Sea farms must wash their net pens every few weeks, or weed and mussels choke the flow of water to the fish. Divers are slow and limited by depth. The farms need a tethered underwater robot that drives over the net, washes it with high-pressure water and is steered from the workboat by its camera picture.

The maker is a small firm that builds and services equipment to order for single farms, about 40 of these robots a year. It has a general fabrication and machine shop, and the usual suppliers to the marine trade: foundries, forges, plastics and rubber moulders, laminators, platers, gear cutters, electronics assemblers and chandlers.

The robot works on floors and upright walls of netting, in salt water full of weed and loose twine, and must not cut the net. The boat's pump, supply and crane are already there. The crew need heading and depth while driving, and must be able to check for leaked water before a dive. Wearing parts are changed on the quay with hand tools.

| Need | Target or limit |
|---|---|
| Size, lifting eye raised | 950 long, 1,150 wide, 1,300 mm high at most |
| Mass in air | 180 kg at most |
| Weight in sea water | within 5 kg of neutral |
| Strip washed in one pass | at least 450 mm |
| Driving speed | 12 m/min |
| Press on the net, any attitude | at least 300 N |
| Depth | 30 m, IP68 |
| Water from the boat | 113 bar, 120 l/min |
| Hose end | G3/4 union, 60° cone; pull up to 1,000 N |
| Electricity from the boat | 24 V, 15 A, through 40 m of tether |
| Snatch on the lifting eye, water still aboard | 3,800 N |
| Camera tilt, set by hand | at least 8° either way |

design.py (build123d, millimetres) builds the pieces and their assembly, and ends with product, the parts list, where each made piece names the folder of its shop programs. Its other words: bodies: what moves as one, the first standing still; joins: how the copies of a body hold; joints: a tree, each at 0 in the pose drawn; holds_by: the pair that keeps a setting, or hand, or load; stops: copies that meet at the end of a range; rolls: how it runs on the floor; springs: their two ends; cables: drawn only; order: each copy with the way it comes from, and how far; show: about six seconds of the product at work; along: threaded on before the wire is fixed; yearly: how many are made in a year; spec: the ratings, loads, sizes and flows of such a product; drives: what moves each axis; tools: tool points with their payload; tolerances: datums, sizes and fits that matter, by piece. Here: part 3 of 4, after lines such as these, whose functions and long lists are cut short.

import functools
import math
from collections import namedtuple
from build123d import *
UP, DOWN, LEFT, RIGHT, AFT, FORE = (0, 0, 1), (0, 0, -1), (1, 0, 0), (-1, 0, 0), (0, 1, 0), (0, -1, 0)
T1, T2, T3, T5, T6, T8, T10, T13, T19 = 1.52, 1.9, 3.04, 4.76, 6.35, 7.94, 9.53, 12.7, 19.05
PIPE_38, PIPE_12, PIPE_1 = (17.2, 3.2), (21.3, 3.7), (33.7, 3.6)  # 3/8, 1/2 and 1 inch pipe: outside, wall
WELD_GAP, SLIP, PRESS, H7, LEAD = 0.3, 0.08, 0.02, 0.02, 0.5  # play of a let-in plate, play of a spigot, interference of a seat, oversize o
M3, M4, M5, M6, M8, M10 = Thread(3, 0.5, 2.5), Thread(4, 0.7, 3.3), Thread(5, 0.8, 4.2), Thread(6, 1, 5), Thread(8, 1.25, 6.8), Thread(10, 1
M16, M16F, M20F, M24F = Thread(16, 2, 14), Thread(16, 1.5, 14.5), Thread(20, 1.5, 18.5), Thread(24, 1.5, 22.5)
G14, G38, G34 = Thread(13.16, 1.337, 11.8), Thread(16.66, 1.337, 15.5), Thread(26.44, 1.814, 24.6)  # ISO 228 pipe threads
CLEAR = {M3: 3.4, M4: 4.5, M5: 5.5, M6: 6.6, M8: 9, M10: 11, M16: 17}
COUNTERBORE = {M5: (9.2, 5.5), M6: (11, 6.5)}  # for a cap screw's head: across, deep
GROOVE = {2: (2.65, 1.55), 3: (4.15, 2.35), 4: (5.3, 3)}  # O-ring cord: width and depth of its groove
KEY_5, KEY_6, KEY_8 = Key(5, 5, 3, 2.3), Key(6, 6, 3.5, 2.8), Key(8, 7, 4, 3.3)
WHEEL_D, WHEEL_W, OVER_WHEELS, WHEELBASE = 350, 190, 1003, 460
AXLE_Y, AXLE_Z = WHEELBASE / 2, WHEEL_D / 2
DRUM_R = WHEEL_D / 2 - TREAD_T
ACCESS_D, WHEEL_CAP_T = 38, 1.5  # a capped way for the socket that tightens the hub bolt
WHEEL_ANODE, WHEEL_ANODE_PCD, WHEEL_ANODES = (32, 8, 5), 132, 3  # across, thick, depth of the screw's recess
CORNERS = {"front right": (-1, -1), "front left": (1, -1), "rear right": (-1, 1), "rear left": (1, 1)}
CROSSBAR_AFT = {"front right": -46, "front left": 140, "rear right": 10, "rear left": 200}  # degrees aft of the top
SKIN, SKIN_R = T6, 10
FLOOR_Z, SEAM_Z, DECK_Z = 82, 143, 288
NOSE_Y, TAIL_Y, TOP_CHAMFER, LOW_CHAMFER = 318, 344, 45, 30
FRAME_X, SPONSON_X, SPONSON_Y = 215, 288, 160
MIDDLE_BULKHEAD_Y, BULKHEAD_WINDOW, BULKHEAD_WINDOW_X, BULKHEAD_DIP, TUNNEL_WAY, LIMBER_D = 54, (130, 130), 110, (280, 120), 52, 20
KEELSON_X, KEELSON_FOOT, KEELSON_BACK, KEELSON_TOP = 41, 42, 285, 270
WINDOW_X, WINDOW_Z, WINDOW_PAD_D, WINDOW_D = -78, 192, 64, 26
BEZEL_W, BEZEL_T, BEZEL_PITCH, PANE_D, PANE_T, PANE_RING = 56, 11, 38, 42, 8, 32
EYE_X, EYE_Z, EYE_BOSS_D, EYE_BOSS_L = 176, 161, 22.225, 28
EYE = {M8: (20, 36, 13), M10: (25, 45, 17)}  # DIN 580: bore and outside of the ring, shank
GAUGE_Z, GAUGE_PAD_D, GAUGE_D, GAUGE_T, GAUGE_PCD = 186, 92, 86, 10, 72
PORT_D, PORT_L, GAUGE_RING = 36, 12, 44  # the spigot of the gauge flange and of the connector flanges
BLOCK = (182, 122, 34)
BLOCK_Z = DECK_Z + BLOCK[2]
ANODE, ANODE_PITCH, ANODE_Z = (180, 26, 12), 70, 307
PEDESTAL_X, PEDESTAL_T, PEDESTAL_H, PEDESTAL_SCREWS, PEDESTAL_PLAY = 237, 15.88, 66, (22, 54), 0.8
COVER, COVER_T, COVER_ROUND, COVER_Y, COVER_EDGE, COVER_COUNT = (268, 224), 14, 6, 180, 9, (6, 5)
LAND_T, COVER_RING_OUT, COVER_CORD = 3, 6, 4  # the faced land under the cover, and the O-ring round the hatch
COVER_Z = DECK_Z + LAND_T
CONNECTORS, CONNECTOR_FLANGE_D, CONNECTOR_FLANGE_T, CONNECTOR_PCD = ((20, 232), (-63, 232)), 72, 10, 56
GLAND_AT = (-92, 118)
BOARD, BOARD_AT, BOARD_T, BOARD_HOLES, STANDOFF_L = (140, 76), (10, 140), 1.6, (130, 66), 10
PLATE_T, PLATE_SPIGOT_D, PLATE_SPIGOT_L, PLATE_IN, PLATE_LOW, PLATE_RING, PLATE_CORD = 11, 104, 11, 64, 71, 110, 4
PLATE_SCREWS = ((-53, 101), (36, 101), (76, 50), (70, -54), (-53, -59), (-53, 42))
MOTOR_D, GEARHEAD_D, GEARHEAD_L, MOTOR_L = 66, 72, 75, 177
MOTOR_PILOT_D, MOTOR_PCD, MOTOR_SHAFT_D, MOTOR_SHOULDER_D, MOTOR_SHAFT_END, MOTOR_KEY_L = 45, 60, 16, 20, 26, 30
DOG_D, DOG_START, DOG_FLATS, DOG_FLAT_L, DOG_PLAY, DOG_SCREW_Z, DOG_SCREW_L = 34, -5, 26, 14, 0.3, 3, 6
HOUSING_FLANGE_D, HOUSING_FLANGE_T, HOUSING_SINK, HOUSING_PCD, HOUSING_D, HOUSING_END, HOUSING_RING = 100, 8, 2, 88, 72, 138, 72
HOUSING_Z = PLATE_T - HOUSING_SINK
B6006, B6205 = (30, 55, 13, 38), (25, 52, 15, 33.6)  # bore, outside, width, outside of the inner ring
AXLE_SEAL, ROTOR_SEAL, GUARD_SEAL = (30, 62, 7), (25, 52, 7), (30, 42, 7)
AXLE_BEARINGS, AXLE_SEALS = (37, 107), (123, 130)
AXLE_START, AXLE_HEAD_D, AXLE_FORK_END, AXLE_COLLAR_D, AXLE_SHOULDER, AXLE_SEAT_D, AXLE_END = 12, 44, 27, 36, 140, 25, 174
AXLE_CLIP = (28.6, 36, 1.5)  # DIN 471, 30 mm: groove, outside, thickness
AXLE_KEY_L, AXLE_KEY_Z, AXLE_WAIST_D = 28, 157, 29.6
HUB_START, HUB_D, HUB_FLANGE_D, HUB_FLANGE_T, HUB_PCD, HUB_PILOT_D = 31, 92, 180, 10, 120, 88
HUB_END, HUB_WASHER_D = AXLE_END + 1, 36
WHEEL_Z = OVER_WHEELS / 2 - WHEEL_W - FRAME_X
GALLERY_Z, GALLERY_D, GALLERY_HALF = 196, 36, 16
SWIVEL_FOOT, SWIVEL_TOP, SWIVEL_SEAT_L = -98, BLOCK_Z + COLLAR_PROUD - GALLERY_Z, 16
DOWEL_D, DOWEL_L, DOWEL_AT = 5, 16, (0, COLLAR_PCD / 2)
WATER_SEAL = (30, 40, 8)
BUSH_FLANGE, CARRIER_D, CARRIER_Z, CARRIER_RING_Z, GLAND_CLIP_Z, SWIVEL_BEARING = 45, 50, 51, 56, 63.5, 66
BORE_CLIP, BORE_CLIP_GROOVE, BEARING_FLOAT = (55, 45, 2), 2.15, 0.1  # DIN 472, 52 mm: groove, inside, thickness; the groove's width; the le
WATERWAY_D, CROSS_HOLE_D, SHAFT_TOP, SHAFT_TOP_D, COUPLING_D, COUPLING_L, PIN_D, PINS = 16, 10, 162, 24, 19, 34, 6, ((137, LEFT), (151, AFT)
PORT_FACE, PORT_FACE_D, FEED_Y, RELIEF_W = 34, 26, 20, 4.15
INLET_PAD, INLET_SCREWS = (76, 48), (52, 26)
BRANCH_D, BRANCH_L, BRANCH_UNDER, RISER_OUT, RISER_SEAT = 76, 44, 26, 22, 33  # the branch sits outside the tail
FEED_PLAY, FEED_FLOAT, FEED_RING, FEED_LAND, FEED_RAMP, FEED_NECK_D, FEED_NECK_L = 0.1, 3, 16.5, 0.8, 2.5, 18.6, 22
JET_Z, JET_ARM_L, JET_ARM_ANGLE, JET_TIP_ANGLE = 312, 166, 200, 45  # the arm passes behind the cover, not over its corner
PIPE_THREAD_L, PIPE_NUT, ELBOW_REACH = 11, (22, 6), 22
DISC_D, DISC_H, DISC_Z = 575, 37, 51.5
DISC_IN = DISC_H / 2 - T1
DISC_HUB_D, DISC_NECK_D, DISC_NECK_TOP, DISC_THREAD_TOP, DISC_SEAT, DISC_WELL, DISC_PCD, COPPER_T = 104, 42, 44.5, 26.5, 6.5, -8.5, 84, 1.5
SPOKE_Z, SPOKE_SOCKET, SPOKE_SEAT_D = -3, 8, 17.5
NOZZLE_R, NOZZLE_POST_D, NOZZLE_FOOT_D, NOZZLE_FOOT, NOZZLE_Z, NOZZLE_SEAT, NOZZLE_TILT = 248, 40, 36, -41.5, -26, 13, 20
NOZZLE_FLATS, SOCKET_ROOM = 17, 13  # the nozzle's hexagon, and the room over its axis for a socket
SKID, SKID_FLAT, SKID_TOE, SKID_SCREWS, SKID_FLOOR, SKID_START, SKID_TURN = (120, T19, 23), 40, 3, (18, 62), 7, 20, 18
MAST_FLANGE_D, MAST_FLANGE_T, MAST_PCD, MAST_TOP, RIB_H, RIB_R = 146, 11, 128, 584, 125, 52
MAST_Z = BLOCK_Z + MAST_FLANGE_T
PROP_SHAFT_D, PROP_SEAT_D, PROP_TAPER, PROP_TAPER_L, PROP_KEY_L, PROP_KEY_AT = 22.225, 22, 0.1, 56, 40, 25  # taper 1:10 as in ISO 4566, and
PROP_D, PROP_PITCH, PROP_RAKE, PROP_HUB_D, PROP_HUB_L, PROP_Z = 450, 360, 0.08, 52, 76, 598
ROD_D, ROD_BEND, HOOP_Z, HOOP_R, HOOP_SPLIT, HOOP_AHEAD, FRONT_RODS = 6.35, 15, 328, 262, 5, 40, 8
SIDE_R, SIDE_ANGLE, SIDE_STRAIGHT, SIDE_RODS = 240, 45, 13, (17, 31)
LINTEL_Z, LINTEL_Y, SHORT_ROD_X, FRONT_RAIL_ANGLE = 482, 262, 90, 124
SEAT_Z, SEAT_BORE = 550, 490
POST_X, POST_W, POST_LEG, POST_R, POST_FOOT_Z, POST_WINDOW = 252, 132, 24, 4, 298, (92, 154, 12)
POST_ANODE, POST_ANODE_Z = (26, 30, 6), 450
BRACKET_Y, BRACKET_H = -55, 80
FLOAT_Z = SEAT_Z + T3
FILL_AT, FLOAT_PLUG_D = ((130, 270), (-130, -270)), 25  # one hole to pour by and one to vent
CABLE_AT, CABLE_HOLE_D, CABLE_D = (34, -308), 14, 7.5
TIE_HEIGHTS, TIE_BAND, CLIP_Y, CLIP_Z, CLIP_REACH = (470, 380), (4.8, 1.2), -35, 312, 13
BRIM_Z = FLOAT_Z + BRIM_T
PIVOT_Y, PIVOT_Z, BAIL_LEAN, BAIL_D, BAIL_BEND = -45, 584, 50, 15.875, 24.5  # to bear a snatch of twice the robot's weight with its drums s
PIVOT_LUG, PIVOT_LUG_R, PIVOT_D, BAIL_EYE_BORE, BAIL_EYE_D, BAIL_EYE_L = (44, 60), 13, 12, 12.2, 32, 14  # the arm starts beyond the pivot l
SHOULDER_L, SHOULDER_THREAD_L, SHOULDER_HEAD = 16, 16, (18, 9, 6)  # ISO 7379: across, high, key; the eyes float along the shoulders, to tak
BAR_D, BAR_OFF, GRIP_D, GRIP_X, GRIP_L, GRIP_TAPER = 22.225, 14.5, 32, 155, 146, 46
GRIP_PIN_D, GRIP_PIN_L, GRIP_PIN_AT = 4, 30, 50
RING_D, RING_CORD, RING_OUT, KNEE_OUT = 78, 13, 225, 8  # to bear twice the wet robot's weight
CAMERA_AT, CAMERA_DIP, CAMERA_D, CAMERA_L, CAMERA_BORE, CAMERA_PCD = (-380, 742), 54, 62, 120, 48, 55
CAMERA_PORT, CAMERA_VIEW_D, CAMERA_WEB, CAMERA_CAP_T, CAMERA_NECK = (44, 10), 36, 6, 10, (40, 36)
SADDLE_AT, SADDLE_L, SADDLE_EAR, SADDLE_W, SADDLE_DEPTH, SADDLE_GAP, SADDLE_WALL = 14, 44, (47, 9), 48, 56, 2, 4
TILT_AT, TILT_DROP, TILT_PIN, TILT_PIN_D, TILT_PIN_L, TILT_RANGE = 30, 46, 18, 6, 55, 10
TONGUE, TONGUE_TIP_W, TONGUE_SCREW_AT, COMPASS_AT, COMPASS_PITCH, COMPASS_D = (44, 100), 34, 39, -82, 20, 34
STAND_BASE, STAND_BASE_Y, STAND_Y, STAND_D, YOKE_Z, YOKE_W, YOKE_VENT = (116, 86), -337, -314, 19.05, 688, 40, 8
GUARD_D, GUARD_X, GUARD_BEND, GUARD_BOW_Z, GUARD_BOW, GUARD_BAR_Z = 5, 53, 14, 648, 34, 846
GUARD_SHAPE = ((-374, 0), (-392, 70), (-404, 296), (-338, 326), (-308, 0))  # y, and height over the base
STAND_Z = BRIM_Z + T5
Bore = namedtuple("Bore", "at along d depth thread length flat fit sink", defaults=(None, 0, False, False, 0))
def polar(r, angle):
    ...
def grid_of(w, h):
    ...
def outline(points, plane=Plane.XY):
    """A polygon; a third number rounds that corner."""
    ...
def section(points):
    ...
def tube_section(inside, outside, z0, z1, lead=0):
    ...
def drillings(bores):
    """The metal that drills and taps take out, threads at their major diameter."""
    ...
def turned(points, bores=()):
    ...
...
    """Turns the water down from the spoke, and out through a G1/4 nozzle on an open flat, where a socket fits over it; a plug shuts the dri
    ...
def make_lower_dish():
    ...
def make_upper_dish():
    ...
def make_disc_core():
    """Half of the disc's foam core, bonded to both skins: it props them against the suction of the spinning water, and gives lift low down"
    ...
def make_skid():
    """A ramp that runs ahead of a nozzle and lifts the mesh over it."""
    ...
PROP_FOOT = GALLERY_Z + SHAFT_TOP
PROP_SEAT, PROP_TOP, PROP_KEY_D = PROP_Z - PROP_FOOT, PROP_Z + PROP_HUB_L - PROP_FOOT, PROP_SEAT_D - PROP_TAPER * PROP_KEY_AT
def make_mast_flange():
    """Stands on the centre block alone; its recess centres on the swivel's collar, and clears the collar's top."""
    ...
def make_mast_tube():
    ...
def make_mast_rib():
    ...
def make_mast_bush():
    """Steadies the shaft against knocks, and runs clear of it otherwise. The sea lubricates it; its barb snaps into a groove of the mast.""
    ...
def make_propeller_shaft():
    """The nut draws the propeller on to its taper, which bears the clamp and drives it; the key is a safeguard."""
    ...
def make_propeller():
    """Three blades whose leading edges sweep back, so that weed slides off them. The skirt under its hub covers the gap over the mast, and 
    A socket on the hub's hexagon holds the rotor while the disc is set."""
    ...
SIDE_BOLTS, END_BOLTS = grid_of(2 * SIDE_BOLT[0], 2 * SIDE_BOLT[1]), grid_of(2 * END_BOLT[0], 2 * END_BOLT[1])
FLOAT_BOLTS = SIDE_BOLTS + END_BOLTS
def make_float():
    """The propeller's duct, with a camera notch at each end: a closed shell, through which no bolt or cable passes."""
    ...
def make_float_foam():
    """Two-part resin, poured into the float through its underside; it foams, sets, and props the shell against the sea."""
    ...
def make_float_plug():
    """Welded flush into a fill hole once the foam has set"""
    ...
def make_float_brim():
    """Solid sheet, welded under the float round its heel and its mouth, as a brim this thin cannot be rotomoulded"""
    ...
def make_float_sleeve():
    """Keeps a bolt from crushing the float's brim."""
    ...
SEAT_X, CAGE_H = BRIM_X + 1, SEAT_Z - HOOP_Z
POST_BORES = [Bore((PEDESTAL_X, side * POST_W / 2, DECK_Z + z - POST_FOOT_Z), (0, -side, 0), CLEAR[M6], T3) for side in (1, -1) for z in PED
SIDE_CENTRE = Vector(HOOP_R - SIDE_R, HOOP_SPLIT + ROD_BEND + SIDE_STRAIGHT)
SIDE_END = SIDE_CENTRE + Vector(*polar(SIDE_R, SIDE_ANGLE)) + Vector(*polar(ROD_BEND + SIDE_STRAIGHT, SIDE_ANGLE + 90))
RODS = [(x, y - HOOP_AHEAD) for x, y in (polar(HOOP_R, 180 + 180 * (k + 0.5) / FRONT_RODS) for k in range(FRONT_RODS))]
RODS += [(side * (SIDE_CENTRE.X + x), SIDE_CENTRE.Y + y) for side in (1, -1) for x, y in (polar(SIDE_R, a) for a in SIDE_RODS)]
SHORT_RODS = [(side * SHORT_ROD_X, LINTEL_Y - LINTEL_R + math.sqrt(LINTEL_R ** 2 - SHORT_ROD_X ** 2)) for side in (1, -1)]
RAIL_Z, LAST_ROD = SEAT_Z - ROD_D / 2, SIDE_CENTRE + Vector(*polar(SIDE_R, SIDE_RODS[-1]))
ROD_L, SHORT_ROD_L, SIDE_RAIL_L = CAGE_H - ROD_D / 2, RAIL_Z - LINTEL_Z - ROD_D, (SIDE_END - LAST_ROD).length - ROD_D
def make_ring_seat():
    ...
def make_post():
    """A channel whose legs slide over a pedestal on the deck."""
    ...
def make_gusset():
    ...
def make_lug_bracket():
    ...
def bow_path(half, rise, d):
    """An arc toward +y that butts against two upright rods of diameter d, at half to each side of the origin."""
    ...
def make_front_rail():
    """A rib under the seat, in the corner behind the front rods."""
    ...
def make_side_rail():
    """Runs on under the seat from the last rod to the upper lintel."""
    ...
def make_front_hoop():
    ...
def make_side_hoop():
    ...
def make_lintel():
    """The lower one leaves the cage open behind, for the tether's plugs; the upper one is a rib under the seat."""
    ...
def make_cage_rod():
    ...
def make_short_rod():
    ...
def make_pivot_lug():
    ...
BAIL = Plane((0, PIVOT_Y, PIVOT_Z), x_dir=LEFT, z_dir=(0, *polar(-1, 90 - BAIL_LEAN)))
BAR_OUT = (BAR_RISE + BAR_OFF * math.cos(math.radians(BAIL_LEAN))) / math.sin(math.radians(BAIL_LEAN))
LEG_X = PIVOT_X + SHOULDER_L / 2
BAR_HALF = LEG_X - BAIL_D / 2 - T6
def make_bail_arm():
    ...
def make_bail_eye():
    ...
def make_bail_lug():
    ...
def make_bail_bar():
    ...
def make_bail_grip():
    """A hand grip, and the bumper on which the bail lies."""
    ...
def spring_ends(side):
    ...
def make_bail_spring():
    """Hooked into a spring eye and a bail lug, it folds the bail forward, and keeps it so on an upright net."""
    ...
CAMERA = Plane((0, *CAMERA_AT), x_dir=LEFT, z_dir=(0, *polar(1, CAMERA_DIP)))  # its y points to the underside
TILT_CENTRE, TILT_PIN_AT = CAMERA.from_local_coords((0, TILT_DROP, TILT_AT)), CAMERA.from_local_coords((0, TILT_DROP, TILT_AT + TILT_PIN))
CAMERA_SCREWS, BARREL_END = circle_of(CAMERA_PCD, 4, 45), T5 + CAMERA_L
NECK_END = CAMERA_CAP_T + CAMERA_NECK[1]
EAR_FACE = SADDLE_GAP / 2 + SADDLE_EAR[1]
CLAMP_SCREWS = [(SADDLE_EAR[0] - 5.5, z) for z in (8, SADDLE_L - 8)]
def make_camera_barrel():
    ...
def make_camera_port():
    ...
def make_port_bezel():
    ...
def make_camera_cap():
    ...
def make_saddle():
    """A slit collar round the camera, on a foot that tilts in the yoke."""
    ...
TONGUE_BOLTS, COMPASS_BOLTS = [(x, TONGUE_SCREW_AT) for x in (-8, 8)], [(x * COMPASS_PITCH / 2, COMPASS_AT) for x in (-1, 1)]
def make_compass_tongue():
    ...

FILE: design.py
def stand_base_sketch():
    with BuildSketch() as sketch:
        add(rounded(*STAND_BASE, 4, holes=[(x, y - STAND_BASE_Y) for x, y in END_BOLTS if y < 0], hole_d=CLEAR[M8]))
        with Locations((CABLE_AT[0], CABLE_AT[1] - STAND_BASE_Y)):
            Circle(CABLE_HOLE_D / 2, mode=Mode.SUBTRACT)
    return sketch.sketch


def make_stand_base():
    return plate(stand_base_sketch(), T5)


STAND_L, STAND_WALL, YOKE_HALF = YOKE_Z - STAND_Z, 2, SADDLE_W / 2 + T3
YOKE_TILT = (TILT_CENTRE.Y - STAND_Y, TILT_CENTRE.Z - YOKE_Z)


def make_stand_tube():
    return turned(tube_section(STAND_D - 2 * STAND_WALL, STAND_D, 0, STAND_L))


def cheek_sketch():
    """A cheek of the camera's yoke: the tilt bolt's hole, and a slot that ends the tilt."""
    y, z = YOKE_TILT
    beside = lambda along, across: tuple(Vector(y, z) + Vector(*polar(along, CAMERA_DIP)) + Vector(*polar(across, CAMERA_DIP + 90)))[:2]
    with BuildSketch() as sketch:
        add(outline([(-YOKE_W / 2, 0, 2), (YOKE_W / 2, 0, 2), (*beside(TILT_PIN + 9, -14), 6), (*beside(TILT_PIN + 9, 12), 6), (*beside(-10, 10), 10)]))
        with Locations((y, z)):
            Circle(4.2, mode=Mode.SUBTRACT)
        with BuildLine(mode=Mode.PRIVATE):
            track = CenterArc((y, z), TILT_PIN, CAMERA_DIP - TILT_RANGE + 0.8, 2 * TILT_RANGE - 1.6)
        SlotArc(track, TILT_PIN_D + 0.5, mode=Mode.SUBTRACT)
    return sketch.sketch


def make_yoke_cheek():
    return plate(cheek_sketch(), T3)


def yoke_plate_sketch():
    return rounded(SADDLE_W, YOKE_W - 4, 0.5, holes=[(0, 0)], hole_d=YOKE_VENT)


def make_yoke_plate():
    return plate(yoke_plate_sketch(), T5)


def guard_y(z):
    """Where the guard's front rods stand at that height."""
    (y0, z0), (y1, z1) = GUARD_SHAPE[1:3]
    return y0 + (y1 - y0) * (z - STAND_Z - z0) / (z1 - z0)


def guard_hoop_path():
    (front, _), (back, _) = GUARD_SHAPE[0], GUARD_SHAPE[-1]
    with BuildLine(Plane.YZ) as line:
        FilletPolyline((front, 0), (front, 20), *GUARD_SHAPE[1:-1], (back, 200), (back, 0), radius=GUARD_BEND)
    return line.wire()


def guard_bow_path():
    return bow_path(GUARD_X, GUARD_BOW, GUARD_D)


GUARD_BAR_L = 2 * GUARD_X - GUARD_D


def make_guard_hoop():
    return bent_rod(guard_hoop_path(), GUARD_D)


def make_guard_bow():
    return bent_rod(guard_bow_path(), GUARD_D)


def make_guard_bar():
    return plate(disc(GUARD_D), GUARD_BAR_L)


# ---------------------------------------------------------------- Bought parts

SOCKET_HEAD = {M3: (5.5, 2.5), M4: (7, 3), M5: (8.5, 4), M6: (10, 5), M8: (13, 6), M10: (16, 8)}  # ISO 4762: head, key
HEX_HEAD = {M6: (10, 4, 7), M8: (13, 5.3, 9.2), M10: (16, 6.4, 11)}  # flats, bolt's head, lock nut
WASHER, WEDGE_WASHER = {M8: (8.4, 16, 1.6)}, {M10: (10.7, 16.6, 2.2), M16: (17, 25.4, 3)}  # ISO 7089; DIN 25201, as a pair


def shank(thread, length):
    return [(0, -length), (thread.d / 2, -length, 0.6 * min(1, thread.pitch)), (thread.d / 2, 0)]


def make_cap_screw(thread, length):
    head, key = SOCKET_HEAD[thread]
    with BuildPart() as part:
        revolve(section([*shank(thread, length), (head / 2, 0), (head / 2, thread.d, thread.d / 12), (0, thread.d)]), Axis.Z)
        extrude(hexagon(key, thread.d), -0.55 * thread.d, mode=Mode.SUBTRACT)
    return part.part


def make_button_screw(thread, length):
    with BuildPart() as part:
        revolve(section([*shank(thread, length), (5.25, 0), (5.25, 0.5), (4.4, 1.8), (2.6, 3.3), (0, 3.3)]), Axis.Z)
        extrude(hexagon(4, 3.3), -2, mode=Mode.SUBTRACT)
    return part.part


def make_set_screw(thread, length):
    """ISO 4026; the origin is in its top face."""
    with BuildPart() as part:
        revolve(section([*shank(thread, length), (0, 0)]), Axis.Z)
        extrude(hexagon(thread.d / 2), -0.4 * thread.d, mode=Mode.SUBTRACT)
    return part.part


def make_hex_bolt(thread, length):
    with BuildPart() as part:
        revolve(section([*shank(thread, length), (0, 0)]), Axis.Z)
        extrude(hexagon(HEX_HEAD[thread][0]), HEX_HEAD[thread][1])
    return part.part


def make_lock_nut(thread):
    flats, _, high = HEX_HEAD[thread]
    with BuildPart() as part:
        extrude(hexagon(flats), 0.74 * high)
        extrude(disc(0.9 * flats), high)
        Hole(thread.d / 2)
    return part.part


def make_thin_nut(thread, flats, high):
    with BuildPart() as part:
        extrude(hexagon(flats), high)
        Hole(thread.d / 2)
    return part.part


def make_dome_nut():
    with BuildPart() as part:
        extrude(hexagon(24), 12.8)
        revolve(outline([(0, 0), (11.4, 0), (11.4, 32, 11), (0, 32)], Plane.XZ), Axis.Z)
        extrude(disc(M16.d), 19.2, mode=Mode.SUBTRACT)
    return part.part


def make_washer(inside, outside, t):
    return turned(tube_section(inside, outside, 0, t))


def make_shoulder_screw():
    """ISO 7379, 12 x 16 with an M10 thread; the origin is at the shoulder."""
    head, high, key = SHOULDER_HEAD
    with BuildPart() as part:
        revolve(section([*shank(M10, SHOULDER_THREAD_L), (PIVOT_D / 2, 0), (PIVOT_D / 2, SHOULDER_L), (head / 2, SHOULDER_L), (head / 2, SHOULDER_L + high, LEAD), (0, SHOULDER_L + high)]), Axis.Z)
        extrude(hexagon(key, SHOULDER_L + high), -5, mode=Mode.SUBTRACT)
    return part.part


def make_eye_bolt(thread, length):
    """DIN 580; the ring lies in the xz plane."""
    bore, outside, _ = EYE[thread]
    with BuildPart() as part:
        revolve(section([*shank(thread, length), (bore / 2, 0), (bore / 2, 2), (bore / 3, 0.75 * thread.d), (0, 0.75 * thread.d)]), Axis.Z)
        with Locations((0, 0, outside / 2 + 0.01)):
            Torus((bore + outside) / 4, (outside - bore) / 4, rotation=(90, 0, 0))
    return part.part


def make_ring(mean, cord):
    with BuildPart() as part:
        Torus(mean / 2, cord / 2)
    return part.part


def make_o_ring(bore, cord):
    return make_ring(bore + cord, cord)


def make_cover_ring():
    """An O-ring as it lies in the cover's groove."""
    return bent_rod(rounded(*round_hatch(COVER_RING_OUT)).wire(), COVER_CORD)


def make_inner_ring(bearing):
    bore, _, width, outside = bearing
    return turned([(bore / 2, 0, LEAD), (outside / 2, 0), (outside / 2, width), (bore / 2, width, LEAD)])


def make_outer_ring(bearing):
    return turned(tube_section(bearing[3] + 0.6, bearing[1], 0, bearing[2], LEAD))


def make_shaft_seal(bore, outside, width, squeeze=0.3):
    """The open side, toward +z, faces the water; the lip is drawn as it is before the shaft spreads it."""
    r, big = bore / 2, outside / 2
    return turned([(r + 0.6, 0), (big, 0), (big, width), (big - 1.5, width), (big - 1.5, 2.5), (r + 2, 2.5), (r + 1.6, width - 1), (r + 0.3, width - 1), (r - squeeze, width - 2.2)])


def make_pressure_seal(squeeze=0.3, wall=0.8):
    """A thin PTFE jacket, open toward +z, with its lips as they stand before fitting; the spring between them is not drawn"""
    r, big, width = WATER_SEAL[0] / 2, WATER_SEAL[1] / 2, WATER_SEAL[2]
    return turned([(r + 0.1, 0), (big - 0.1, 0), (big + squeeze, width - 1.5), (big - 0.1, width), (big - wall, width), (big - wall, 1.4), (r + wall, 1.4), (r + wall, width), (r + 0.1, width), (r - squeeze, width - 1.5)])


def make_circlip(inside, outside, t):
    with BuildPart() as part:
        revolve(section(tube_section(inside, outside, 0, t)), Axis.Z, 335)
    return part.part


def make_key(key, length):
    with BuildPart() as part:
        with BuildSketch():
            SlotOverall(length, key.w)
        extrude(amount=key.h)
    return part.part


def make_pin(d, length):
    return turned(tube_section(0, d, 0, length, 0.4))


def make_spring_pin(d, length):
    """ISO 8752, about its middle, as it sits in a drilled hole."""
    with BuildPart() as part:
        revolve(section(tube_section(0.6 * d, d + 2 * PRESS, -length / 2, length / 2, 0.4)), Axis.Z, 350)
    return part.part


MOTOR_OUTLET = (0, MOTOR_D / 2 + 5, 50 - MOTOR_L)


def make_gearmotor():
    """Planetary gearhead and brushed motor, with two brush caps, and a flying lead that leaves along its side; the origin is on the mounting face."""
    with BuildPart() as part:
        revolve(section([(0, -MOTOR_L), (MOTOR_D / 2 - 2, -MOTOR_L, 3), (MOTOR_D / 2 - 2, 10 - MOTOR_L), (MOTOR_D / 2, 10 - MOTOR_L), (MOTOR_D / 2, -GEARHEAD_L), (GEARHEAD_D / 2, -GEARHEAD_L, 2), (GEARHEAD_D / 2, 0, 1),
                         ((MOTOR_PILOT_D - 0.04) / 2, 0), ((MOTOR_PILOT_D - 0.04) / 2, 3, LEAD), (MOTOR_SHOULDER_D / 2 + 0.05, 3), (MOTOR_SHOULDER_D / 2 + 0.05, -20.1), (0, -20.1)]), Axis.Z)
        with Locations((0, 0, 24 - MOTOR_L)):
            Cylinder(7, MOTOR_D + 8, rotation=(0, 90, 0))
        with Locations((0, 0, MOTOR_OUTLET[2])):
            Box(18, MOTOR_OUTLET[1] + 5, 20, align=(Align.CENTER, Align.MIN, Align.MIN))
        add(drillings([Bore((x, y, 0), DOWN, M5.d, 14, flat=True) for x, y in MOTOR_SCREWS]), mode=Mode.SUBTRACT)
    return part.part


def make_gearmotor_shaft():
    """A 16 h6 end with its key, on a shoulder."""
    r, shoulder, end = MOTOR_SHAFT_D / 2 - 0.005, DOG_START + PLATE_SPIGOT_L, MOTOR_SHAFT_END + PLATE_SPIGOT_L
    with BuildPart() as part:
        revolve(section([(0, -20), (MOTOR_SHOULDER_D / 2, -20, LEAD), (MOTOR_SHOULDER_D / 2, shoulder), (r, shoulder), (r, end, LEAD), (0, end)]), Axis.Z)
        extrude(keyway(MOTOR_SHAFT_D, KEY_5._replace(w=KEY_5.w - 0.02, way=KEY_5.h - KEY_5.seat), shoulder), MOTOR_KEY_L)
    return part.part


def fitting(thread, length, flats, high, body, bore=0):
    """A screwed fitting: thread under z = 0, a hexagon, then a turned body given as (radius, z)."""
    with BuildPart() as part:
        revolve(section([*shank(thread, length), (body[0][0], 0), *body, (0, body[-1][1])]), Axis.Z)
        extrude(hexagon(flats), high)
        if bore:
            Hole(bore / 2)
    return part.part


def make_nozzle(orifice):
    with BuildPart() as part:
        add(fitting(G14, 10, NOZZLE_FLATS, 7, [(6, 7), (6, 13), (4, 18)], orifice))
        revolve(section([(0, -10), (4.5, -10), (4.5, 4), (0, 14)]), Axis.Z, mode=Mode.SUBTRACT)
    return part.part


def make_plug():
    """DIN 908, G1/4; its seal lies in the collar and is not drawn"""
    with BuildPart() as part:
        revolve(section([*shank(G14, 12), (9, 0), (9, 3, LEAD), (0, 3)]), Axis.Z)
        extrude(hexagon(6, 3), -7, mode=Mode.SUBTRACT)
    return part.part


def make_elbow(angle, outlet):
    """A G3/8 port faces -z; the outlet is turned so far from +z toward +x."""
    ports = ((Vector(DOWN), G38), (Vector(0, 0, 1).rotate(Axis.Y, angle), outlet))
    with BuildPart() as part:
        Sphere(14.5)
        for way, _ in ports:
            with BuildSketch(Plane((0, 0, 0), x_dir=AFT, z_dir=way)):
                RegularPolygon(12, 6, major_radius=False)
            extrude(amount=ELBOW_REACH)
        for way, size in ports:
            add(drillings([Bore(tuple(way * ELBOW_REACH), tuple(-way), d, depth, flat=True) for d, depth in ((size.d, PIPE_THREAD_L + 2), (9, ELBOW_REACH))]), mode=Mode.SUBTRACT)
        Sphere(5, mode=Mode.SUBTRACT)
    return part.part


def make_pressure_sensor():
    return fitting(G14, 12, 22, 10, [(10.5, 10), (10.5, 52, 1), (6, 52), (6, 64, LEAD)])


def make_tether_connector():
    with BuildPart() as part:
        add(fitting(M20F, 18, 30, 9, [(13, 9), (13, 34, 1)]))
        with BuildSketch(Plane.XY.offset(34)):
            Circle(10)
            with Locations((10, 0)):
                Rectangle(4, 3, mode=Mode.SUBTRACT)
        extrude(amount=-12, mode=Mode.SUBTRACT)
    return part.part


def make_gland():
    with BuildPart() as part:
        revolve(section([*shank(M16F, 8), (7.6, 0), (7.6, 5.5), (10.6, 5.5), (10.6, 25, 3), (0, 25)]), Axis.Z)
        extrude(hexagon(19), 3.5)
        Hole(4)
    return part.part


def make_grommet():
    """Lines the cable's way through stand, brim and seat."""
    r, lip, length = CABLE_HOLE_D / 2, CABLE_HOLE_D / 2 + 2, STAND_Z - SEAT_Z
    return turned([(4, -2), (lip, -2, 1), (lip, 0), (r, 0), (r, length), (lip, length), (lip, length + 2, 1), (4, length + 2)])


TIE_REACH, CLIP_R, CLIP_T = (ROD_D + CABLE_D) / 2 + 0.2, CABLE_D / 2 + 0.25, 2


def make_cable_tie():
    """Round a cage rod at the origin, and the cable beside it toward +y."""
    (width, t), room = TIE_BAND, CABLE_D + 0.4
    with BuildPart() as part:
        with BuildSketch():
            with Locations((0, TIE_REACH / 2)):
                SlotCenterToCenter(TIE_REACH, room + 2 * t, rotation=90)
            Circle(ROD_D / 2, mode=Mode.SUBTRACT)
            with Locations((0, TIE_REACH)):
                Circle(room / 2, mode=Mode.SUBTRACT)
                Rectangle(ROD_D, TIE_REACH, align=(Align.CENTER, Align.MAX), mode=Mode.SUBTRACT)
        extrude(amount=width / 2, both=True)
    return part.part


def make_cable_clip():
    """A P-clip; its screw stands on the z axis, and the cable runs along x."""
    with BuildPart() as part:
        with BuildSketch(Plane.YZ):
            with Locations((-CLIP_REACH, 0)):
                Rectangle(CLIP_REACH + 6, CLIP_T, align=(Align.MIN, Align.MIN))
            with Locations((-CLIP_REACH, CLIP_R + CLIP_T)):
                Circle(CLIP_R + CLIP_T)
                Circle(CLIP_R, mode=Mode.SUBTRACT)
        extrude(amount=6, both=True)
        Hole(CLEAR[M5] / 2)
    return part.part


def make_camera_plug():
    """A wet-mate connector whose cable leaves to the side."""
    with BuildPart() as part:
        add(fitting(M16F, 11, 27, 8, [(15, 8), (15, 36, 3)]))
        with BuildSketch(Plane.YZ):
            with Locations((0, 18)):
                Circle(7)
        extrude(amount=20)
    return part.part


CCD_L = BARREL_END - PORT_L - T5 - CAMERA_PORT[1] - 2


def make_ccd_camera():
    """Screws into the cap by its stud; the lens is toward +z."""
    return turned([*shank(M16F, 11), (17, 0), (17, CCD_L - 22, 2), (9, CCD_L - 22), (9, CCD_L - 6), (12, CCD_L - 6), (12, CCD_L), (0, CCD_L)])


def make_compass():
    with BuildPart() as part:
        extrude(rounded(COMPASS_D - 2, COMPASS_D - 4, 5), 10)
        with Locations((0, 0, COMPASS_D / 2 + 4)):
            Sphere(COMPASS_D / 2)
        add(drillings([Bore((x, 0, 0), UP, M4.d, 8, flat=True) for x, _ in COMPASS_BOLTS]), mode=Mode.SUBTRACT)
    return part.part


def make_anode():
    return plate(rounded(*ANODE[:2], 4, holes=[(k * ANODE_PITCH, 0) for k in (-1, 0, 1)], hole_d=CLEAR[M6]), ANODE[2])


def make_post_anode():
    return plate(rounded(*POST_ANODE[:2], 2, holes=[(0, 0)], hole_d=CLEAR[M6]), POST_ANODE[2])


def make_wheel_anode():
    d, t, sunk = WHEEL_ANODE
    return turned([(CLEAR[M5] / 2, 0), (d / 2, 0), (d / 2, t, 2), (COUNTERBORE[M5][0] / 2, t), (COUNTERBORE[M5][0] / 2, t - sunk), (CLEAR[M5] / 2, t - sunk)])


def make_wheel_cap():
    """A blanking plug whose barb snaps behind the sheet; the origin is under its head."""
    r, barb = ACCESS_D / 2 - 0.1, -T2 - 0.1
    return turned([(0, 0), (r - 1.2, 0), (r - 1.2, -8), (r - 0.4, -8), (r + 0.5, barb - 0.5), (r + 0.5, barb), (r, barb), (r, 0), (r + 2, 0), (r + 2, WHEEL_CAP_T, 1), (0, WHEEL_CAP_T)])


def make_standoff():
    with BuildPart() as part:
        revolve(section([*shank(M3, 6), (0, 0)]), Axis.Z)
        extrude(hexagon(5.5), STANDOFF_L)
        add(drillings([Bore((0, 0, STANDOFF_L), DOWN, M3.d, 7, flat=True)]), mode=Mode.SUBTRACT)
    return part.part


def make_disc_spacer():
    with BuildPart() as part:
        extrude(hexagon(13), DISC_IN, both=True)
        Hole(M6.d / 2)
    return part.part


# ---------------------------------------------------------------- Places

def lift(z):
    return Pos(0, 0, z)


def flip(z):
    return Pos(0, 0, z) * Rot(180, 0, 0)


CORNER = {name: facing((sx * FRAME_X, sy * AXLE_Y, AXLE_Z), (sx, 0, 0), (0, sx, 0)) for name, (sx, sy) in CORNERS.items()}
DRIVES = list(CORNER.values())
WHEELS = [CORNER[name] * Rot(0, 0, -sx * CROSSBAR_AFT[name]) for name, (sx, _) in CORNERS.items()]
HANDS = [sx * sy for sx, sy in CORNERS.values()]
WINDOW = facing((WINDOW_X, -NOSE_Y, WINDOW_Z), FORE, LEFT)
GAUGE = facing((-SPONSON_X, 0, GAUGE_Z), RIGHT, FORE)
INLET = facing((0, TAIL_Y, GALLERY_Z), AFT, RIGHT)
FEED = facing((0, FEED_Y, GALLERY_Z), AFT, RIGHT)
HULL_ENDS = [facing((0, -NOSE_Y, EYE_Z), FORE, LEFT), facing((0, TAIL_Y, EYE_Z), AFT, RIGHT)]
EYES = [end * Pos(x, 0) for end in HULL_ENDS for x in (EYE_X, -EYE_X)]
COVER_TOP = COVER_Z + COVER_T
PORTS = [Pos(x, y, COVER_TOP) for x, y in CONNECTORS]
BOARD_PLACE = facing((*BOARD_AT, COVER_Z - STANDOFF_L), DOWN, LEFT)
HUB_BACKS = [wheel * flip(WHEEL_Z - HUB_FLANGE_T) for wheel in WHEELS]
WHEEL_ANODE_PLACES = [wheel * Pos(x, y) * flip(WHEEL_Z - HUB_FLANGE_T) for wheel in WHEELS for x, y in WHEEL_ANODE_SCREWS]
SWIVEL_ENDS = [lift(GALLERY_Z), flip(GALLERY_Z)]
HALVES = [Rot(0, 0, 0), Rot(0, 0, 180)]
DISC_HALVES = [lift(DISC_Z) * half for half in HALVES]
JET = Pos(0, TAIL_Y + RISER_OUT, JET_Z) * Rot(0, 0, JET_ARM_ANGLE)
JET_ARM = JET * facing((ELBOW_REACH - PIPE_THREAD_L + 1, 0, 0), LEFT, UP)
JET_TIP = JET * facing((2 * (ELBOW_REACH - PIPE_THREAD_L + 1) + JET_ARM_L, 0, 0), LEFT, AFT)
JET_NOZZLE = JET_TIP * Rot(0, JET_TIP_ANGLE, 0) * lift(ELBOW_REACH)
RISER = Pos(0, TAIL_Y + RISER_OUT, RISER_Z)
PIPE_NUTS = [pipe * lift(z) for pipe, length in ((RISER, RISER_L), (JET_ARM, JET_ARM_L)) for z in (PIPE_THREAD_L - 1, length - PIPE_THREAD_L + 1 - PIPE_NUT[1])]
POST_ANODES = [facing((side * PEDESTAL_X, -POST_W / 2, POST_ANODE_Z), FORE, LEFT) for side in (1, -1)]
PIVOTS = [facing((side * SEAT_X, PIVOT_Y, PIVOT_Z), (side, 0, 0), (0, side, 0)) for side in (1, -1)]
BAIL_ENDS = [BAIL.location * facing((0, BAR_OUT, BAR_OFF), (side, 0, 0), AFT) for side in (1, -1)]
CAM = CAMERA.location
TONGUE_PLACE = CAM * facing((0, SADDLE_DEPTH + T3, 0), FORE, LEFT)
TILT = facing(TILT_CENTRE, LEFT, AFT)
DRAIN = facing(DRAIN_AT, DRAIN_WAY)
TIED_ROD = FRONT_RODS // 2
TIES = [Pos(*RODS[TIED_ROD], z) for z in TIE_HEIGHTS]
CLIP = facing((-BLOCK[0] / 2, CLIP_Y, CLIP_Z), RIGHT, FORE)
SPRING_EYES = [bolt for bolt in SIDE_BOLTS if bolt[1] < 0]
BRIM_BOLTS = [bolt for bolt in FLOAT_BOLTS if bolt[1] > 0]
STAND_BOLTS = [bolt for bolt in END_BOLTS if bolt[1] < 0]


def seal_ring(d, cord):
    """The bore of the O-ring that seals a spigot in a bore of d."""
    return d - 2 * cord + 1


def copies(piece, places):
    return [place * piece for place in places]


def spread(places, spots, z=0):
    return [place * Pos(x, y, z) for place in places for x, y in spots]


def at_heights(places, heights):
    return [place * lift(z) for place in places for z in heights]


def at_mouths(places, bores, proud=0):
    """Where screws sit that go into those holes."""
    return [place * facing(Vector(b.at) - Vector(b.along) * proud, -Vector(b.along)) for place in places for b in bores]


if __name__ == "__main__":
    assembly = Compound(children=[
        make_floor(),  # Floor-1
        make_deck(),  # Deck-1
        *copies(make_bulkhead(), [facing((0, y, FLOOR_Z + SKIN), FORE, LEFT) for y in (SKIN - SPONSON_Y, -MIDDLE_BULKHEAD_Y, MIDDLE_BULKHEAD_Y + SKIN)]),  # Bulkhead
        facing((0, SPONSON_Y, FLOOR_Z + SKIN), FORE, LEFT) * make_rear_bulkhead(),  # Rear bulkhead-1
        *copies(make_keelson(), [facing((x, 0, 0), LEFT, AFT) for x in (KEELSON_X, -KEELSON_X - SKIN)]),  # Keelson
        CORNER["front right"] * lift(-T19) * make_front_right_frame(),  # Front right frame-1
        CORNER["front left"] * lift(-T19) * make_front_left_frame(),  # Front left frame-1
        CORNER["rear right"] * lift(-T19) * make_rear_right_frame(),  # Rear right frame-1
        CORNER["rear left"] * lift(-T19) * make_rear_left_frame(),  # Rear left frame-1
        Pos(0, COVER_Y, DECK_Z - SKIN - T19) * make_cover_frame(),  # Cover frame-1
        Pos(0, COVER_Y, DECK_Z) * make_cover_land(),  # Cover land-1
        lift(FLOOR_Z) * make_well(),  # Well-1
        facing((0, TUNNEL_Y, GALLERY_Z), AFT) * make_tunnel(),  # Tunnel-1
        lift(DECK_Z) * make_centre_block(),  # Centre block-1
        INLET * lift(-T19) * make_inlet_pad(),  # Inlet pad-1
        WINDOW * lift(-T19) * make_window_pad(),  # Window pad-1
        GAUGE * lift(-T19) * make_gauge_pad(),  # Gauge pad-1
        *copies(make_pedestal(), [half * facing((PEDESTAL_X - PEDESTAL_T / 2, 0, DECK_Z + PEDESTAL_H / 2), LEFT, AFT) for half in HALVES]),  # Pedestal
        *copies(make_eye_boss(), EYES),  # Eye boss
        *copies(make_eye_bolt(M10, EYE[M10][2]), EYES),  # Eye bolt
        *copies(make_grab_bar(), [end * lift(GRAB_OUT) * Rot(90, 0, 0) for end in HULL_ENDS]),  # Grab bar
        DRAIN * make_drain_boss(),  # Drain boss-1
        DRAIN * make_plug(),  # Drain plug-1
        facing((0, -BLOCK[1] / 2, ANODE_Z), FORE, LEFT) * make_anode(),  # Anode-1
        *copies(make_cap_screw(M6, 20), at_mouths([lift(DECK_Z)], ANODE_BORES, ANODE[2])),  # Anode screw
        WINDOW * lift(1.5 - GROOVE[3][1]) * make_o_ring(PANE_RING, 3),  # Pane ring-1
        WINDOW * make_pane(),  # Pane-1
        WINDOW * make_bezel(),  # Bezel-1
        *copies(make_cap_screw(M5, 20), spread([WINDOW], grid_of(BEZEL_PITCH, BEZEL_PITCH), BEZEL_T)),  # Bezel screw
        GAUGE * make_gauge_flange(),  # Gauge flange-1
        GAUGE * lift(GAUGE_SEAT) * make_gauge_cap(),  # Gauge cap-1
        GAUGE * flip(-PORT_L) * make_pressure_sensor(),  # Pressure sensor-1
        *copies(make_cap_screw(M5, 20), spread([GAUGE], GAUGE_SCREWS, GAUGE_T)),  # Gauge screw
        GAUGE * lift(1.5 - GROOVE[3][1]) * make_o_ring(GAUGE_RING, 3),  # Gauge ring-1
        *copies(make_o_ring(seal_ring(PORT_D, 2), 2), at_heights(PORTS, [-PORT_L / 2])),  # Port ring
        Pos(0, COVER_Y, COVER_Z + GROOVE[COVER_CORD][1] / 2) * make_cover_ring(),  # Cover ring-1
        Pos(0, COVER_Y, COVER_Z) * make_cover(),  # Cover-1
        *copies(make_cap_screw(M6, 35), spread([Pos(0, COVER_Y)], COVER_SCREWS, COVER_TOP)),  # Cover screw
        *copies(make_connector_flange(), PORTS),  # Connector flange
        *copies(make_cap_screw(M5, 16), spread(PORTS, CONNECTOR_SCREWS, CONNECTOR_FLANGE_T)),  # Connector screw
        PORTS[0] * lift(CONNECTOR_FLANGE_T) * make_tether_connector(),  # Motor socket-1
        PORTS[1] * lift(CONNECTOR_FLANGE_T) * make_tether_connector(),  # Signal socket-1
        Pos(*GLAND_AT, COVER_TOP) * make_gland(),  # Cable gland-1
        *copies(make_standoff(), spread([BOARD_PLACE], BOARD_SCREWS, -STANDOFF_L)),  # Standoff
        BOARD_PLACE * make_junction_board(),  # Junction board-1
        *copies(make_cap_screw(M3, 6), spread([BOARD_PLACE], BOARD_SCREWS, BOARD_T)),  # Board screw
        *copies(make_side_plate_a(), [place for place, hand in zip(DRIVES, HANDS) if hand > 0]),  # Side plate A
        *copies(make_side_plate_b(), [place for place, hand in zip(DRIVES, HANDS) if hand < 0]),  # Side plate B
        *copies(make_o_ring(PLATE_RING, PLATE_CORD), at_heights(DRIVES, [GROOVE[PLATE_CORD][1] / 2])),  # Plate ring
        *copies(make_cap_screw(M6, 20), [place * Pos(hand * u, v, PLATE_T) for place, hand in zip(DRIVES, HANDS) for u, v in PLATE_SCREWS]),  # Plate screw
        *copies(make_gearmotor(), at_heights(DRIVES, [-PLATE_SPIGOT_L])),  # Gearmotor
        *copies(make_gearmotor_shaft(), at_heights(WHEELS, [-PLATE_SPIGOT_L])),  # Gearmotor shaft
        *copies(make_drive_dog(), WHEELS),  # Drive dog
        *copies(make_set_screw(M5, DOG_SCREW_L), [place * facing((MOTOR_KEY_TOP + DOG_SCREW_L, 0, DOG_SCREW_Z), LEFT) for place in WHEELS]),  # Dog screw
        *copies(make_cap_screw(M5, 25), spread(DRIVES, MOTOR_SCREWS, HOUSING_Z - COUNTERBORE[M5][1])),  # Motor screw

        *copies(make_o_ring(HOUSING_RING, 2), at_heights(DRIVES, [HOUSING_Z + 1 - GROOVE[2][1]])),  # Housing ring
        *copies(make_axle_housing(), DRIVES),  # Axle housing
        *copies(make_cap_screw(M5, 16), spread(DRIVES, HOUSING_SCREWS, HOUSING_Z + HOUSING_FLANGE_T)),  # Housing screw
        *copies(make_outer_ring(B6006), at_heights(DRIVES, AXLE_BEARINGS)),  # Axle bearing outer
        *copies(make_inner_ring(B6006), at_heights(WHEELS, AXLE_BEARINGS)),  # Axle bearing inner
        *copies(make_axle(), WHEELS),  # Axle
        *copies(make_circlip(*AXLE_CLIP), at_heights(WHEELS, [AXLE_CLIP_Z])),  # Axle circlip
        *copies(make_shaft_seal(*AXLE_SEAL), at_heights(DRIVES, AXLE_SEALS)),  # Axle seal
        *copies(make_key(KEY_8, AXLE_KEY_L), [place * facing((AXLE_SEAT_D / 2 - KEY_8.seat, 0, AXLE_KEY_Z), LEFT, UP) for place in WHEELS]),  # Axle key
        *copies(make_wheel_hub(), WHEELS),  # Wheel hub
        *copies(make_wheel_anode(), WHEEL_ANODE_PLACES),  # Wheel anode
        *copies(make_cap_screw(M5, 12), at_heights(WHEEL_ANODE_PLACES, [WHEEL_ANODE[1] - WHEEL_ANODE[2]])),  # Wheel anode screw
        *copies(make_hub_washer(), at_heights(WHEELS, [HUB_END])),  # Hub washer
        *copies(make_washer(*WEDGE_WASHER[M10]), at_heights(WHEELS, [HUB_END + T6])),  # Hub lock washer
        *copies(make_hex_bolt(M10, 25), at_heights(WHEELS, [HUB_END + T6 + WEDGE_WASHER[M10][2]])),  # Hub bolt
        *copies(make_drum(), [place * lift(WHEEL_Z) * Rot(0, 0, 90) for place in WHEELS]),  # Drum
        *copies(make_drum_inner_end(), at_heights(WHEELS, [WHEEL_Z])),  # Drum inner end
        *copies(make_nut_ring(), at_heights(WHEELS, [WHEEL_Z + T3])),  # Nut ring
        *copies(make_drum_outer_end(), at_heights(WHEELS, [WHEEL_Z + OUTER_END_Z])),  # Drum outer end
        *copies(make_wheel_cap(), at_heights(WHEELS, [WHEEL_Z + OUTER_END_Z + T2])),  # Wheel cap
        *copies(make_crossbar(), [place * facing((0, DRUM_R, WHEEL_Z + WHEEL_W / 2), AFT, LEFT) for place in WHEELS]),  # Crossbar
        *copies(make_wheel_core(), at_heights(WHEELS, [WHEEL_Z])),  # Wheel core
        *copies(make_tread(), [place * lift(WHEEL_Z) * Rot(0, 0, 90 + TREAD_GAP / 2) for place in WHEELS]),  # Tread
        *copies(make_washer(*WASHER[M8]), spread(HUB_BACKS, WHEEL_BOLTS)),  # Wheel washer
        *copies(make_hex_bolt(M8, 25), spread(HUB_BACKS, WHEEL_BOLTS, WASHER[M8][2])),  # Wheel bolt
        lift(GALLERY_Z) * make_swivel_housing(),  # Swivel housing-1
        Pos(*DOWEL_AT, GALLERY_Z + COLLAR_Z) * make_spring_pin(DOWEL_D, DOWEL_L),  # Swivel dowel-1
        *copies(make_cap_screw(M6, 20), spread([lift(GALLERY_Z)], COLLAR_SCREWS, SWIVEL_TOP - COUNTERBORE[M6][1])),  # Collar screw
        *copies(make_pressure_seal(), [end * flip(BUSH_START) for end in SWIVEL_ENDS]),  # Pressure seal
        *copies(make_seal_bush(), SWIVEL_ENDS),  # Seal bush
        *copies(make_seal_carrier(), SWIVEL_ENDS),  # Seal carrier
        *copies(make_o_ring(seal_ring(CARRIER_D, 2), 2), at_heights(SWIVEL_ENDS, [CARRIER_RING_Z])),  # Carrier ring
        *copies(make_shaft_seal(*GUARD_SEAL), [end * flip(GUARD_SEAL_Z) for end in SWIVEL_ENDS]),  # Guard seal
        *copies(make_circlip(BORE_CLIP[1], BORE_CLIP[0], BORE_CLIP[2]), at_heights(SWIVEL_ENDS, [GLAND_CLIP_Z])),  # Gland circlip
        *copies(make_outer_ring(B6205), at_heights(SWIVEL_ENDS, [SWIVEL_BEARING])),  # Rotor bearing outer
        *copies(make_inner_ring(B6205), at_heights(SWIVEL_ENDS, [SWIVEL_BEARING])),  # Rotor bearing inner
        *copies(make_circlip(BORE_CLIP[1], BORE_CLIP[0], BORE_CLIP[2]), at_heights(SWIVEL_ENDS, [BORE_CLIP_Z])),  # Swivel circlip
        *copies(make_shaft_seal(*ROTOR_SEAL), at_heights(SWIVEL_ENDS, [SWIVEL_SEAL])),  # Swivel seal
        lift(GALLERY_Z) * make_swivel_shaft(),  # Swivel shaft-1
        lift(PROP_FOOT) * make_propeller_shaft(),  # Propeller shaft-1
        *copies(make_pin(PIN_D, 24), [facing((0, 0, GALLERY_Z + z), way) * lift(-12) for z, way in PINS]),  # Coupling pin
        FEED * make_feed_pipe(),  # Feed pipe-1
        *copies(make_o_ring(FEED_RING, 2), at_heights([FEED], FEED_RINGS)),  # Feed ring
        INLET * make_branch(),  # Branch-1
        *copies(make_cap_screw(M6, 55), spread([INLET], grid_of(*INLET_SCREWS), BRANCH_L)),  # Branch screw
        RISER * make_riser(),  # Riser-1
        JET * make_elbow(90, G38),  # Elbow-1
        JET_ARM * make_jet_arm(),  # Jet arm-1
        *copies(make_thin_nut(G38, *PIPE_NUT), PIPE_NUTS),  # Pipe nut
        JET_TIP * make_elbow(JET_TIP_ANGLE, G14),  # Tip elbow-1
        JET_NOZZLE * make_nozzle(1.2),  # Counter nozzle-1
        lift(DISC_Z) * make_disc_hub(),  # Disc hub-1
        lift(DISC_Z + DISC_SEAT) * make_washer(WATERWAY_D + 0.2, 22, COPPER_T),  # Sealing washer-1
        *copies(make_spoke(), [half * facing((SPOKE_START, 0, SPOKE_Z), LEFT) for half in DISC_HALVES]),  # Spoke
        *copies(make_nozzle_post(), spread(DISC_HALVES, [(NOZZLE_R, 0)])),  # Nozzle post
        *copies(make_plug(), spread(DISC_HALVES, [(NOZZLE_R, 0)], DISC_IN)),  # Post plug
        *copies(make_nozzle(3), [half * Pos(NOZZLE_R, 0) * facing(NOZZLE_AT, JET_WAY, LEFT) for half in DISC_HALVES]),  # Nozzle
        lift(DISC_Z - DISC_H / 2) * make_lower_dish(),  # Lower dish-1
        flip(DISC_Z + DISC_H / 2) * make_upper_dish(),  # Upper dish-1
        *copies(make_disc_spacer(), spread([lift(DISC_Z)], SPACERS)),  # Disc spacer
        *copies(make_disc_core(), at_heights(DISC_HALVES, [-DISC_IN])),  # Disc core
        *copies(make_button_screw(M6, 10), spread([lift(DISC_Z + DISC_H / 2)], DISC_SCREWS + SPACERS) + spread([flip(DISC_Z - DISC_H / 2)], DISC_SCREWS)),  # Dish screw
        *copies(make_skid(), [half * lift(-DISC_H / 2) * SKID_PLACE for half in DISC_HALVES]),  # Skid
        *copies(make_cap_screw(M6, 16), [Pos(x, y) * flip(DISC_Z - DISC_H / 2 - SKID_FLOOR) for x, y in SPACERS]),  # Skid screw
        lift(BLOCK_Z) * make_mast_flange(),  # Mast flange-1
        lift(MAST_Z) * make_mast_tube(),  # Mast tube-1
        *copies(make_mast_rib(), [Rot(0, 0, 45 + 90 * k) * facing((PIPE_1[0] / 2, T5 / 2, MAST_Z), FORE, LEFT) for k in range(4)]),  # Mast rib
        lift(MAST_TOP) * make_mast_bush(),  # Mast bush-1
        *copies(make_cap_screw(M8, 25), spread([lift(MAST_Z)], MAST_SCREWS)),  # Mast screw
        facing((PROP_KEY_D / 2 - KEY_6.seat, 0, PROP_Z + PROP_KEY_AT), LEFT, UP) * make_key(KEY_6, PROP_KEY_L),  # Propeller key-1
        lift(PROP_Z) * make_propeller(),  # Propeller-1
        lift(PROP_Z + PROP_HUB_L) * make_washer(*WEDGE_WASHER[M16]),  # Propeller washer-1
        lift(PROP_Z + PROP_HUB_L + WEDGE_WASHER[M16][2]) * make_dome_nut(),  # Propeller nut-1
        lift(SEAT_Z) * make_ring_seat(),  # Ring seat-1
        *copies(make_post(), at_heights(HALVES, [POST_FOOT_Z])),  # Post
        *copies(make_gusset(), [half * facing((PEDESTAL_X + 2 - side * T3 / 2, side * POST_W / 2, SEAT_Z), (side, 0, 0), (0, side, 0)) for half in HALVES for side in (1, -1)]),  # Gusset
        Pos(0, -HOOP_AHEAD, HOOP_Z) * Rot(0, 0, -90) * make_front_hoop(),  # Front hoop-1
        *copies(make_side_hoop(), [Pos(side * SIDE_CENTRE.X, SIDE_CENTRE.Y, HOOP_Z) * Rot(0, 0, 90 - side * (90 - SIDE_ANGLE / 2)) for side in (1, -1)]),  # Side hoop
        *copies(make_lintel(), at_heights([Pos(0, SIDE_END.Y)], [LINTEL_Z, RAIL_Z])),  # Lintel
        Pos(0, -HOOP_AHEAD, RAIL_Z) * make_front_rail(),  # Front rail-1
        *copies(make_side_rail(), [facing((side * LAST_ROD.X, LAST_ROD.Y, RAIL_Z), (side * (SIDE_END - LAST_ROD).X, (SIDE_END - LAST_ROD).Y, 0)) * lift(ROD_D / 2) for side in (1, -1)]),  # Side rail
        *copies(make_cage_rod(), spread([lift(SEAT_Z - ROD_L)], RODS)),  # Cage rod
        *copies(make_short_rod(), spread([lift(LINTEL_Z + ROD_D / 2)], SHORT_RODS)),  # Short rod
        *copies(make_pivot_lug(), PIVOTS),  # Pivot lug
        *copies(make_lug_bracket(), [facing((side * POST_X, BRACKET_Y + side * T6 / 2, SEAT_Z), (0, -side, 0), (side, 0, 0)) for side in (1, -1)]),  # Lug bracket
        *copies(make_cap_screw(M6, 16), at_mouths(at_heights(HALVES, [POST_FOOT_Z]), POST_BORES)),  # Post screw
        *copies(make_post_anode(), POST_ANODES),  # Post anode
        *copies(make_cap_screw(M6, 16), at_heights(POST_ANODES, [POST_ANODE[2]])),  # Post anode screw
        *copies(make_lock_nut(M6), [place * flip(-T3) for place in POST_ANODES]),  # Post anode nut
        lift(FLOAT_Z) * make_float(),  # Float-1
        lift(FLOAT_Z) * make_float_foam(),  # Float foam-1
        *copies(make_float_plug(), spread([lift(BRIM_Z)], FILL_AT)),  # Float plug
        lift(FLOAT_Z) * make_float_brim(),  # Float brim-1
        *copies(make_float_sleeve(), spread([lift(FLOAT_Z)], FLOAT_BOLTS)),  # Float sleeve
        *copies(make_washer(*WASHER[M8]), spread([lift(BRIM_Z)], BRIM_BOLTS)),  # Float washer
        *copies(make_hex_bolt(M8, 30), spread([lift(BRIM_Z + WASHER[M8][2])], BRIM_BOLTS)),  # Float bolt
        *copies(make_hex_bolt(M8, 35), spread([lift(STAND_Z)], STAND_BOLTS)),  # Stand bolt
        *copies(make_eye_bolt(M8, 30), [Pos(x, y, BRIM_Z) * Rot(0, 0, 90) for x, y in SPRING_EYES]),  # Spring eye
        *copies(make_lock_nut(M8), [Pos(x, y) * flip(SEAT_Z) for x, y in FLOAT_BOLTS]),  # Float nut
        *copies(make_bail_arm(), [BAIL.location * Rot(0, turn, 0) for turn in (0, 180)]),  # Bail arm
        BAIL.location * Pos(0, BAR_OUT + RING_OUT) * make_ring(RING_D, RING_CORD),  # Bail ring-1
        *copies(make_bail_eye(), at_heights(PIVOTS, [LEG_X - SEAT_X])),  # Bail eye
        *copies(make_bail_lug(), at_heights(BAIL_ENDS[:1], [BAR_HALF, -BAR_HALF - T6])),  # Bail lug
        BAIL_ENDS[0] * make_bail_bar(),  # Bail bar-1
        *copies(make_bail_grip(), at_heights(BAIL_ENDS, [GRIP_X])),  # Bail grip
        *copies(make_spring_pin(GRIP_PIN_D, GRIP_PIN_L), [end * facing((0, 0, GRIP_X + GRIP_PIN_AT), LEFT) for end in BAIL_ENDS]),  # Grip pin
        *copies(make_cap_screw(M6, 20), at_heights(BAIL_ENDS, [BAR_HALF + T6])),  # Bar screw
        *copies(make_shoulder_screw(), at_heights(PIVOTS, [T8])),  # Pivot screw
        *copies(make_thin_nut(M10, HEX_HEAD[M10][0], M10.d / 2), [pivot * flip(0) for pivot in PIVOTS]),  # Pivot nut
        *copies(make_bail_spring(), [facing(low, high - low) for low, high in map(spring_ends, (1, -1))]),  # Bail spring
        Pos(0, STAND_BASE_Y, BRIM_Z) * make_stand_base(),  # Stand base-1
        Pos(*CABLE_AT, SEAT_Z) * make_grommet(),  # Grommet-1
        *copies(make_cable_tie(), TIES),  # Cable tie
        CLIP * make_cable_clip(),  # Cable clip-1
        CLIP * lift(CLIP_T) * make_cap_screw(M5, 12),  # Clip screw-1
        Pos(0, STAND_Y, STAND_Z) * make_stand_tube(),  # Stand tube-1
        Pos(0, STAND_Y, YOKE_Z) * make_yoke_plate(),  # Yoke plate-1
        *copies(make_yoke_cheek(), [facing((x, STAND_Y, YOKE_Z), LEFT, AFT) for x in (SADDLE_W / 2, -YOKE_HALF)]),  # Yoke cheek
        *copies(make_guard_hoop(), [Pos(x, 0, STAND_Z) for x in (GUARD_X, -GUARD_X)]),  # Guard hoop
        Pos(0, guard_y(GUARD_BOW_Z), GUARD_BOW_Z) * Rot(0, 0, 180) * make_guard_bow(),  # Guard bow-1
        facing((-GUARD_BAR_L / 2, guard_y(GUARD_BAR_Z), GUARD_BAR_Z), LEFT) * make_guard_bar(),  # Guard bar-1
        CAM * lift(SADDLE_AT) * make_saddle(),  # Saddle-1
        *copies(make_cap_screw(M4, 20), [CAM * facing((x, -EAR_FACE, SADDLE_AT + z), FORE) for x, z in CLAMP_SCREWS]),  # Clamp screw
        TONGUE_PLACE * make_compass_tongue(),  # Compass tongue-1
        TONGUE_PLACE * Pos(0, COMPASS_AT, T3) * make_compass(),  # Compass-1
        *copies(make_cap_screw(M4, 10), [TONGUE_PLACE * Pos(x, y) * flip(0) for x, y in TONGUE_BOLTS + COMPASS_BOLTS]),  # Tongue screw
        facing(TILT_PIN_AT, LEFT) * make_spring_pin(TILT_PIN_D, TILT_PIN_L),  # Tilt pin-1
        TILT * flip(-YOKE_HALF) * make_hex_bolt(M8, 65),  # Tilt bolt-1
        TILT * lift(YOKE_HALF) * make_lock_nut(M8),  # Tilt nut-1
        CAM * lift(T5) * make_camera_barrel(),  # Camera barrel-1
        CAM * lift(T5 + CAMERA_PORT[1]) * make_camera_port(),  # Camera port-1
        CAM * lift(T5 + CAMERA_PORT[1] / 2) * make_o_ring(seal_ring(CAMERA_PORT[0], 2), 2),  # Port seal-1
        CAM * make_port_bezel(),  # Port bezel-1
        CAM * lift(BARREL_END) * make_camera_cap(),  # Camera cap-1
        CAM * lift(BARREL_END - PORT_L / 2) * make_o_ring(seal_ring(CAMERA_BORE, 2), 2),  # Cap seal-1
        *copies(make_cap_screw(M3, 10), spread([CAM * flip(0)], CAMERA_SCREWS)),  # Port screw
        *copies(make_cap_screw(M3, 16), spread([CAM], CAMERA_SCREWS, BARREL_END + CAMERA_CAP_T)),  # Cap screw
        CAM * flip(BARREL_END - PORT_L) * make_ccd_camera(),  # CCD camera-1
        CAM * lift(BARREL_END + NECK_END) * make_camera_plug(),  # Camera plug-1
    ])


# ---------------------------------------------------------------- The product

STAINLESS, HULL_ALLOY, BAR_ALLOY = "stainless steel 316", "aluminium 5052-H32", "aluminium 6061-T6"
HULL_PAINT, BRIGHT = "#d9dfd8 paint", "stainless steel"


def made(material, finish, *names):
    return {name: {"folder": name.lower().replace(" ", "_"), "material": material, "finish": finish} for name in names}


def standard(bought, *names, **more):
    return {name: {"bought": bought, "material": STAINLESS, "finish": BRIGHT, **more} for name in names}


def o_ring(bore, cord, *names):
    return standard(f"ORING {bore}x{cord}", *names, material="rubber NBR", finish="black rubber")


def thread(size, male, start, end):
    point = lambda p: list(p) if isinstance(p, tuple) else [0, 0, p]
    return {"male": male, "d": size.d, "pitch": size.pitch, "from": point(start), "to": point(end)}


def each(name, count, set_no=1):
    """The copies of one set: each("Plate screw", 6, 2) are those of the second corner."""
    return [f"{name}-{count * (set_no - 1) + k + 1}" for k in range(count)]
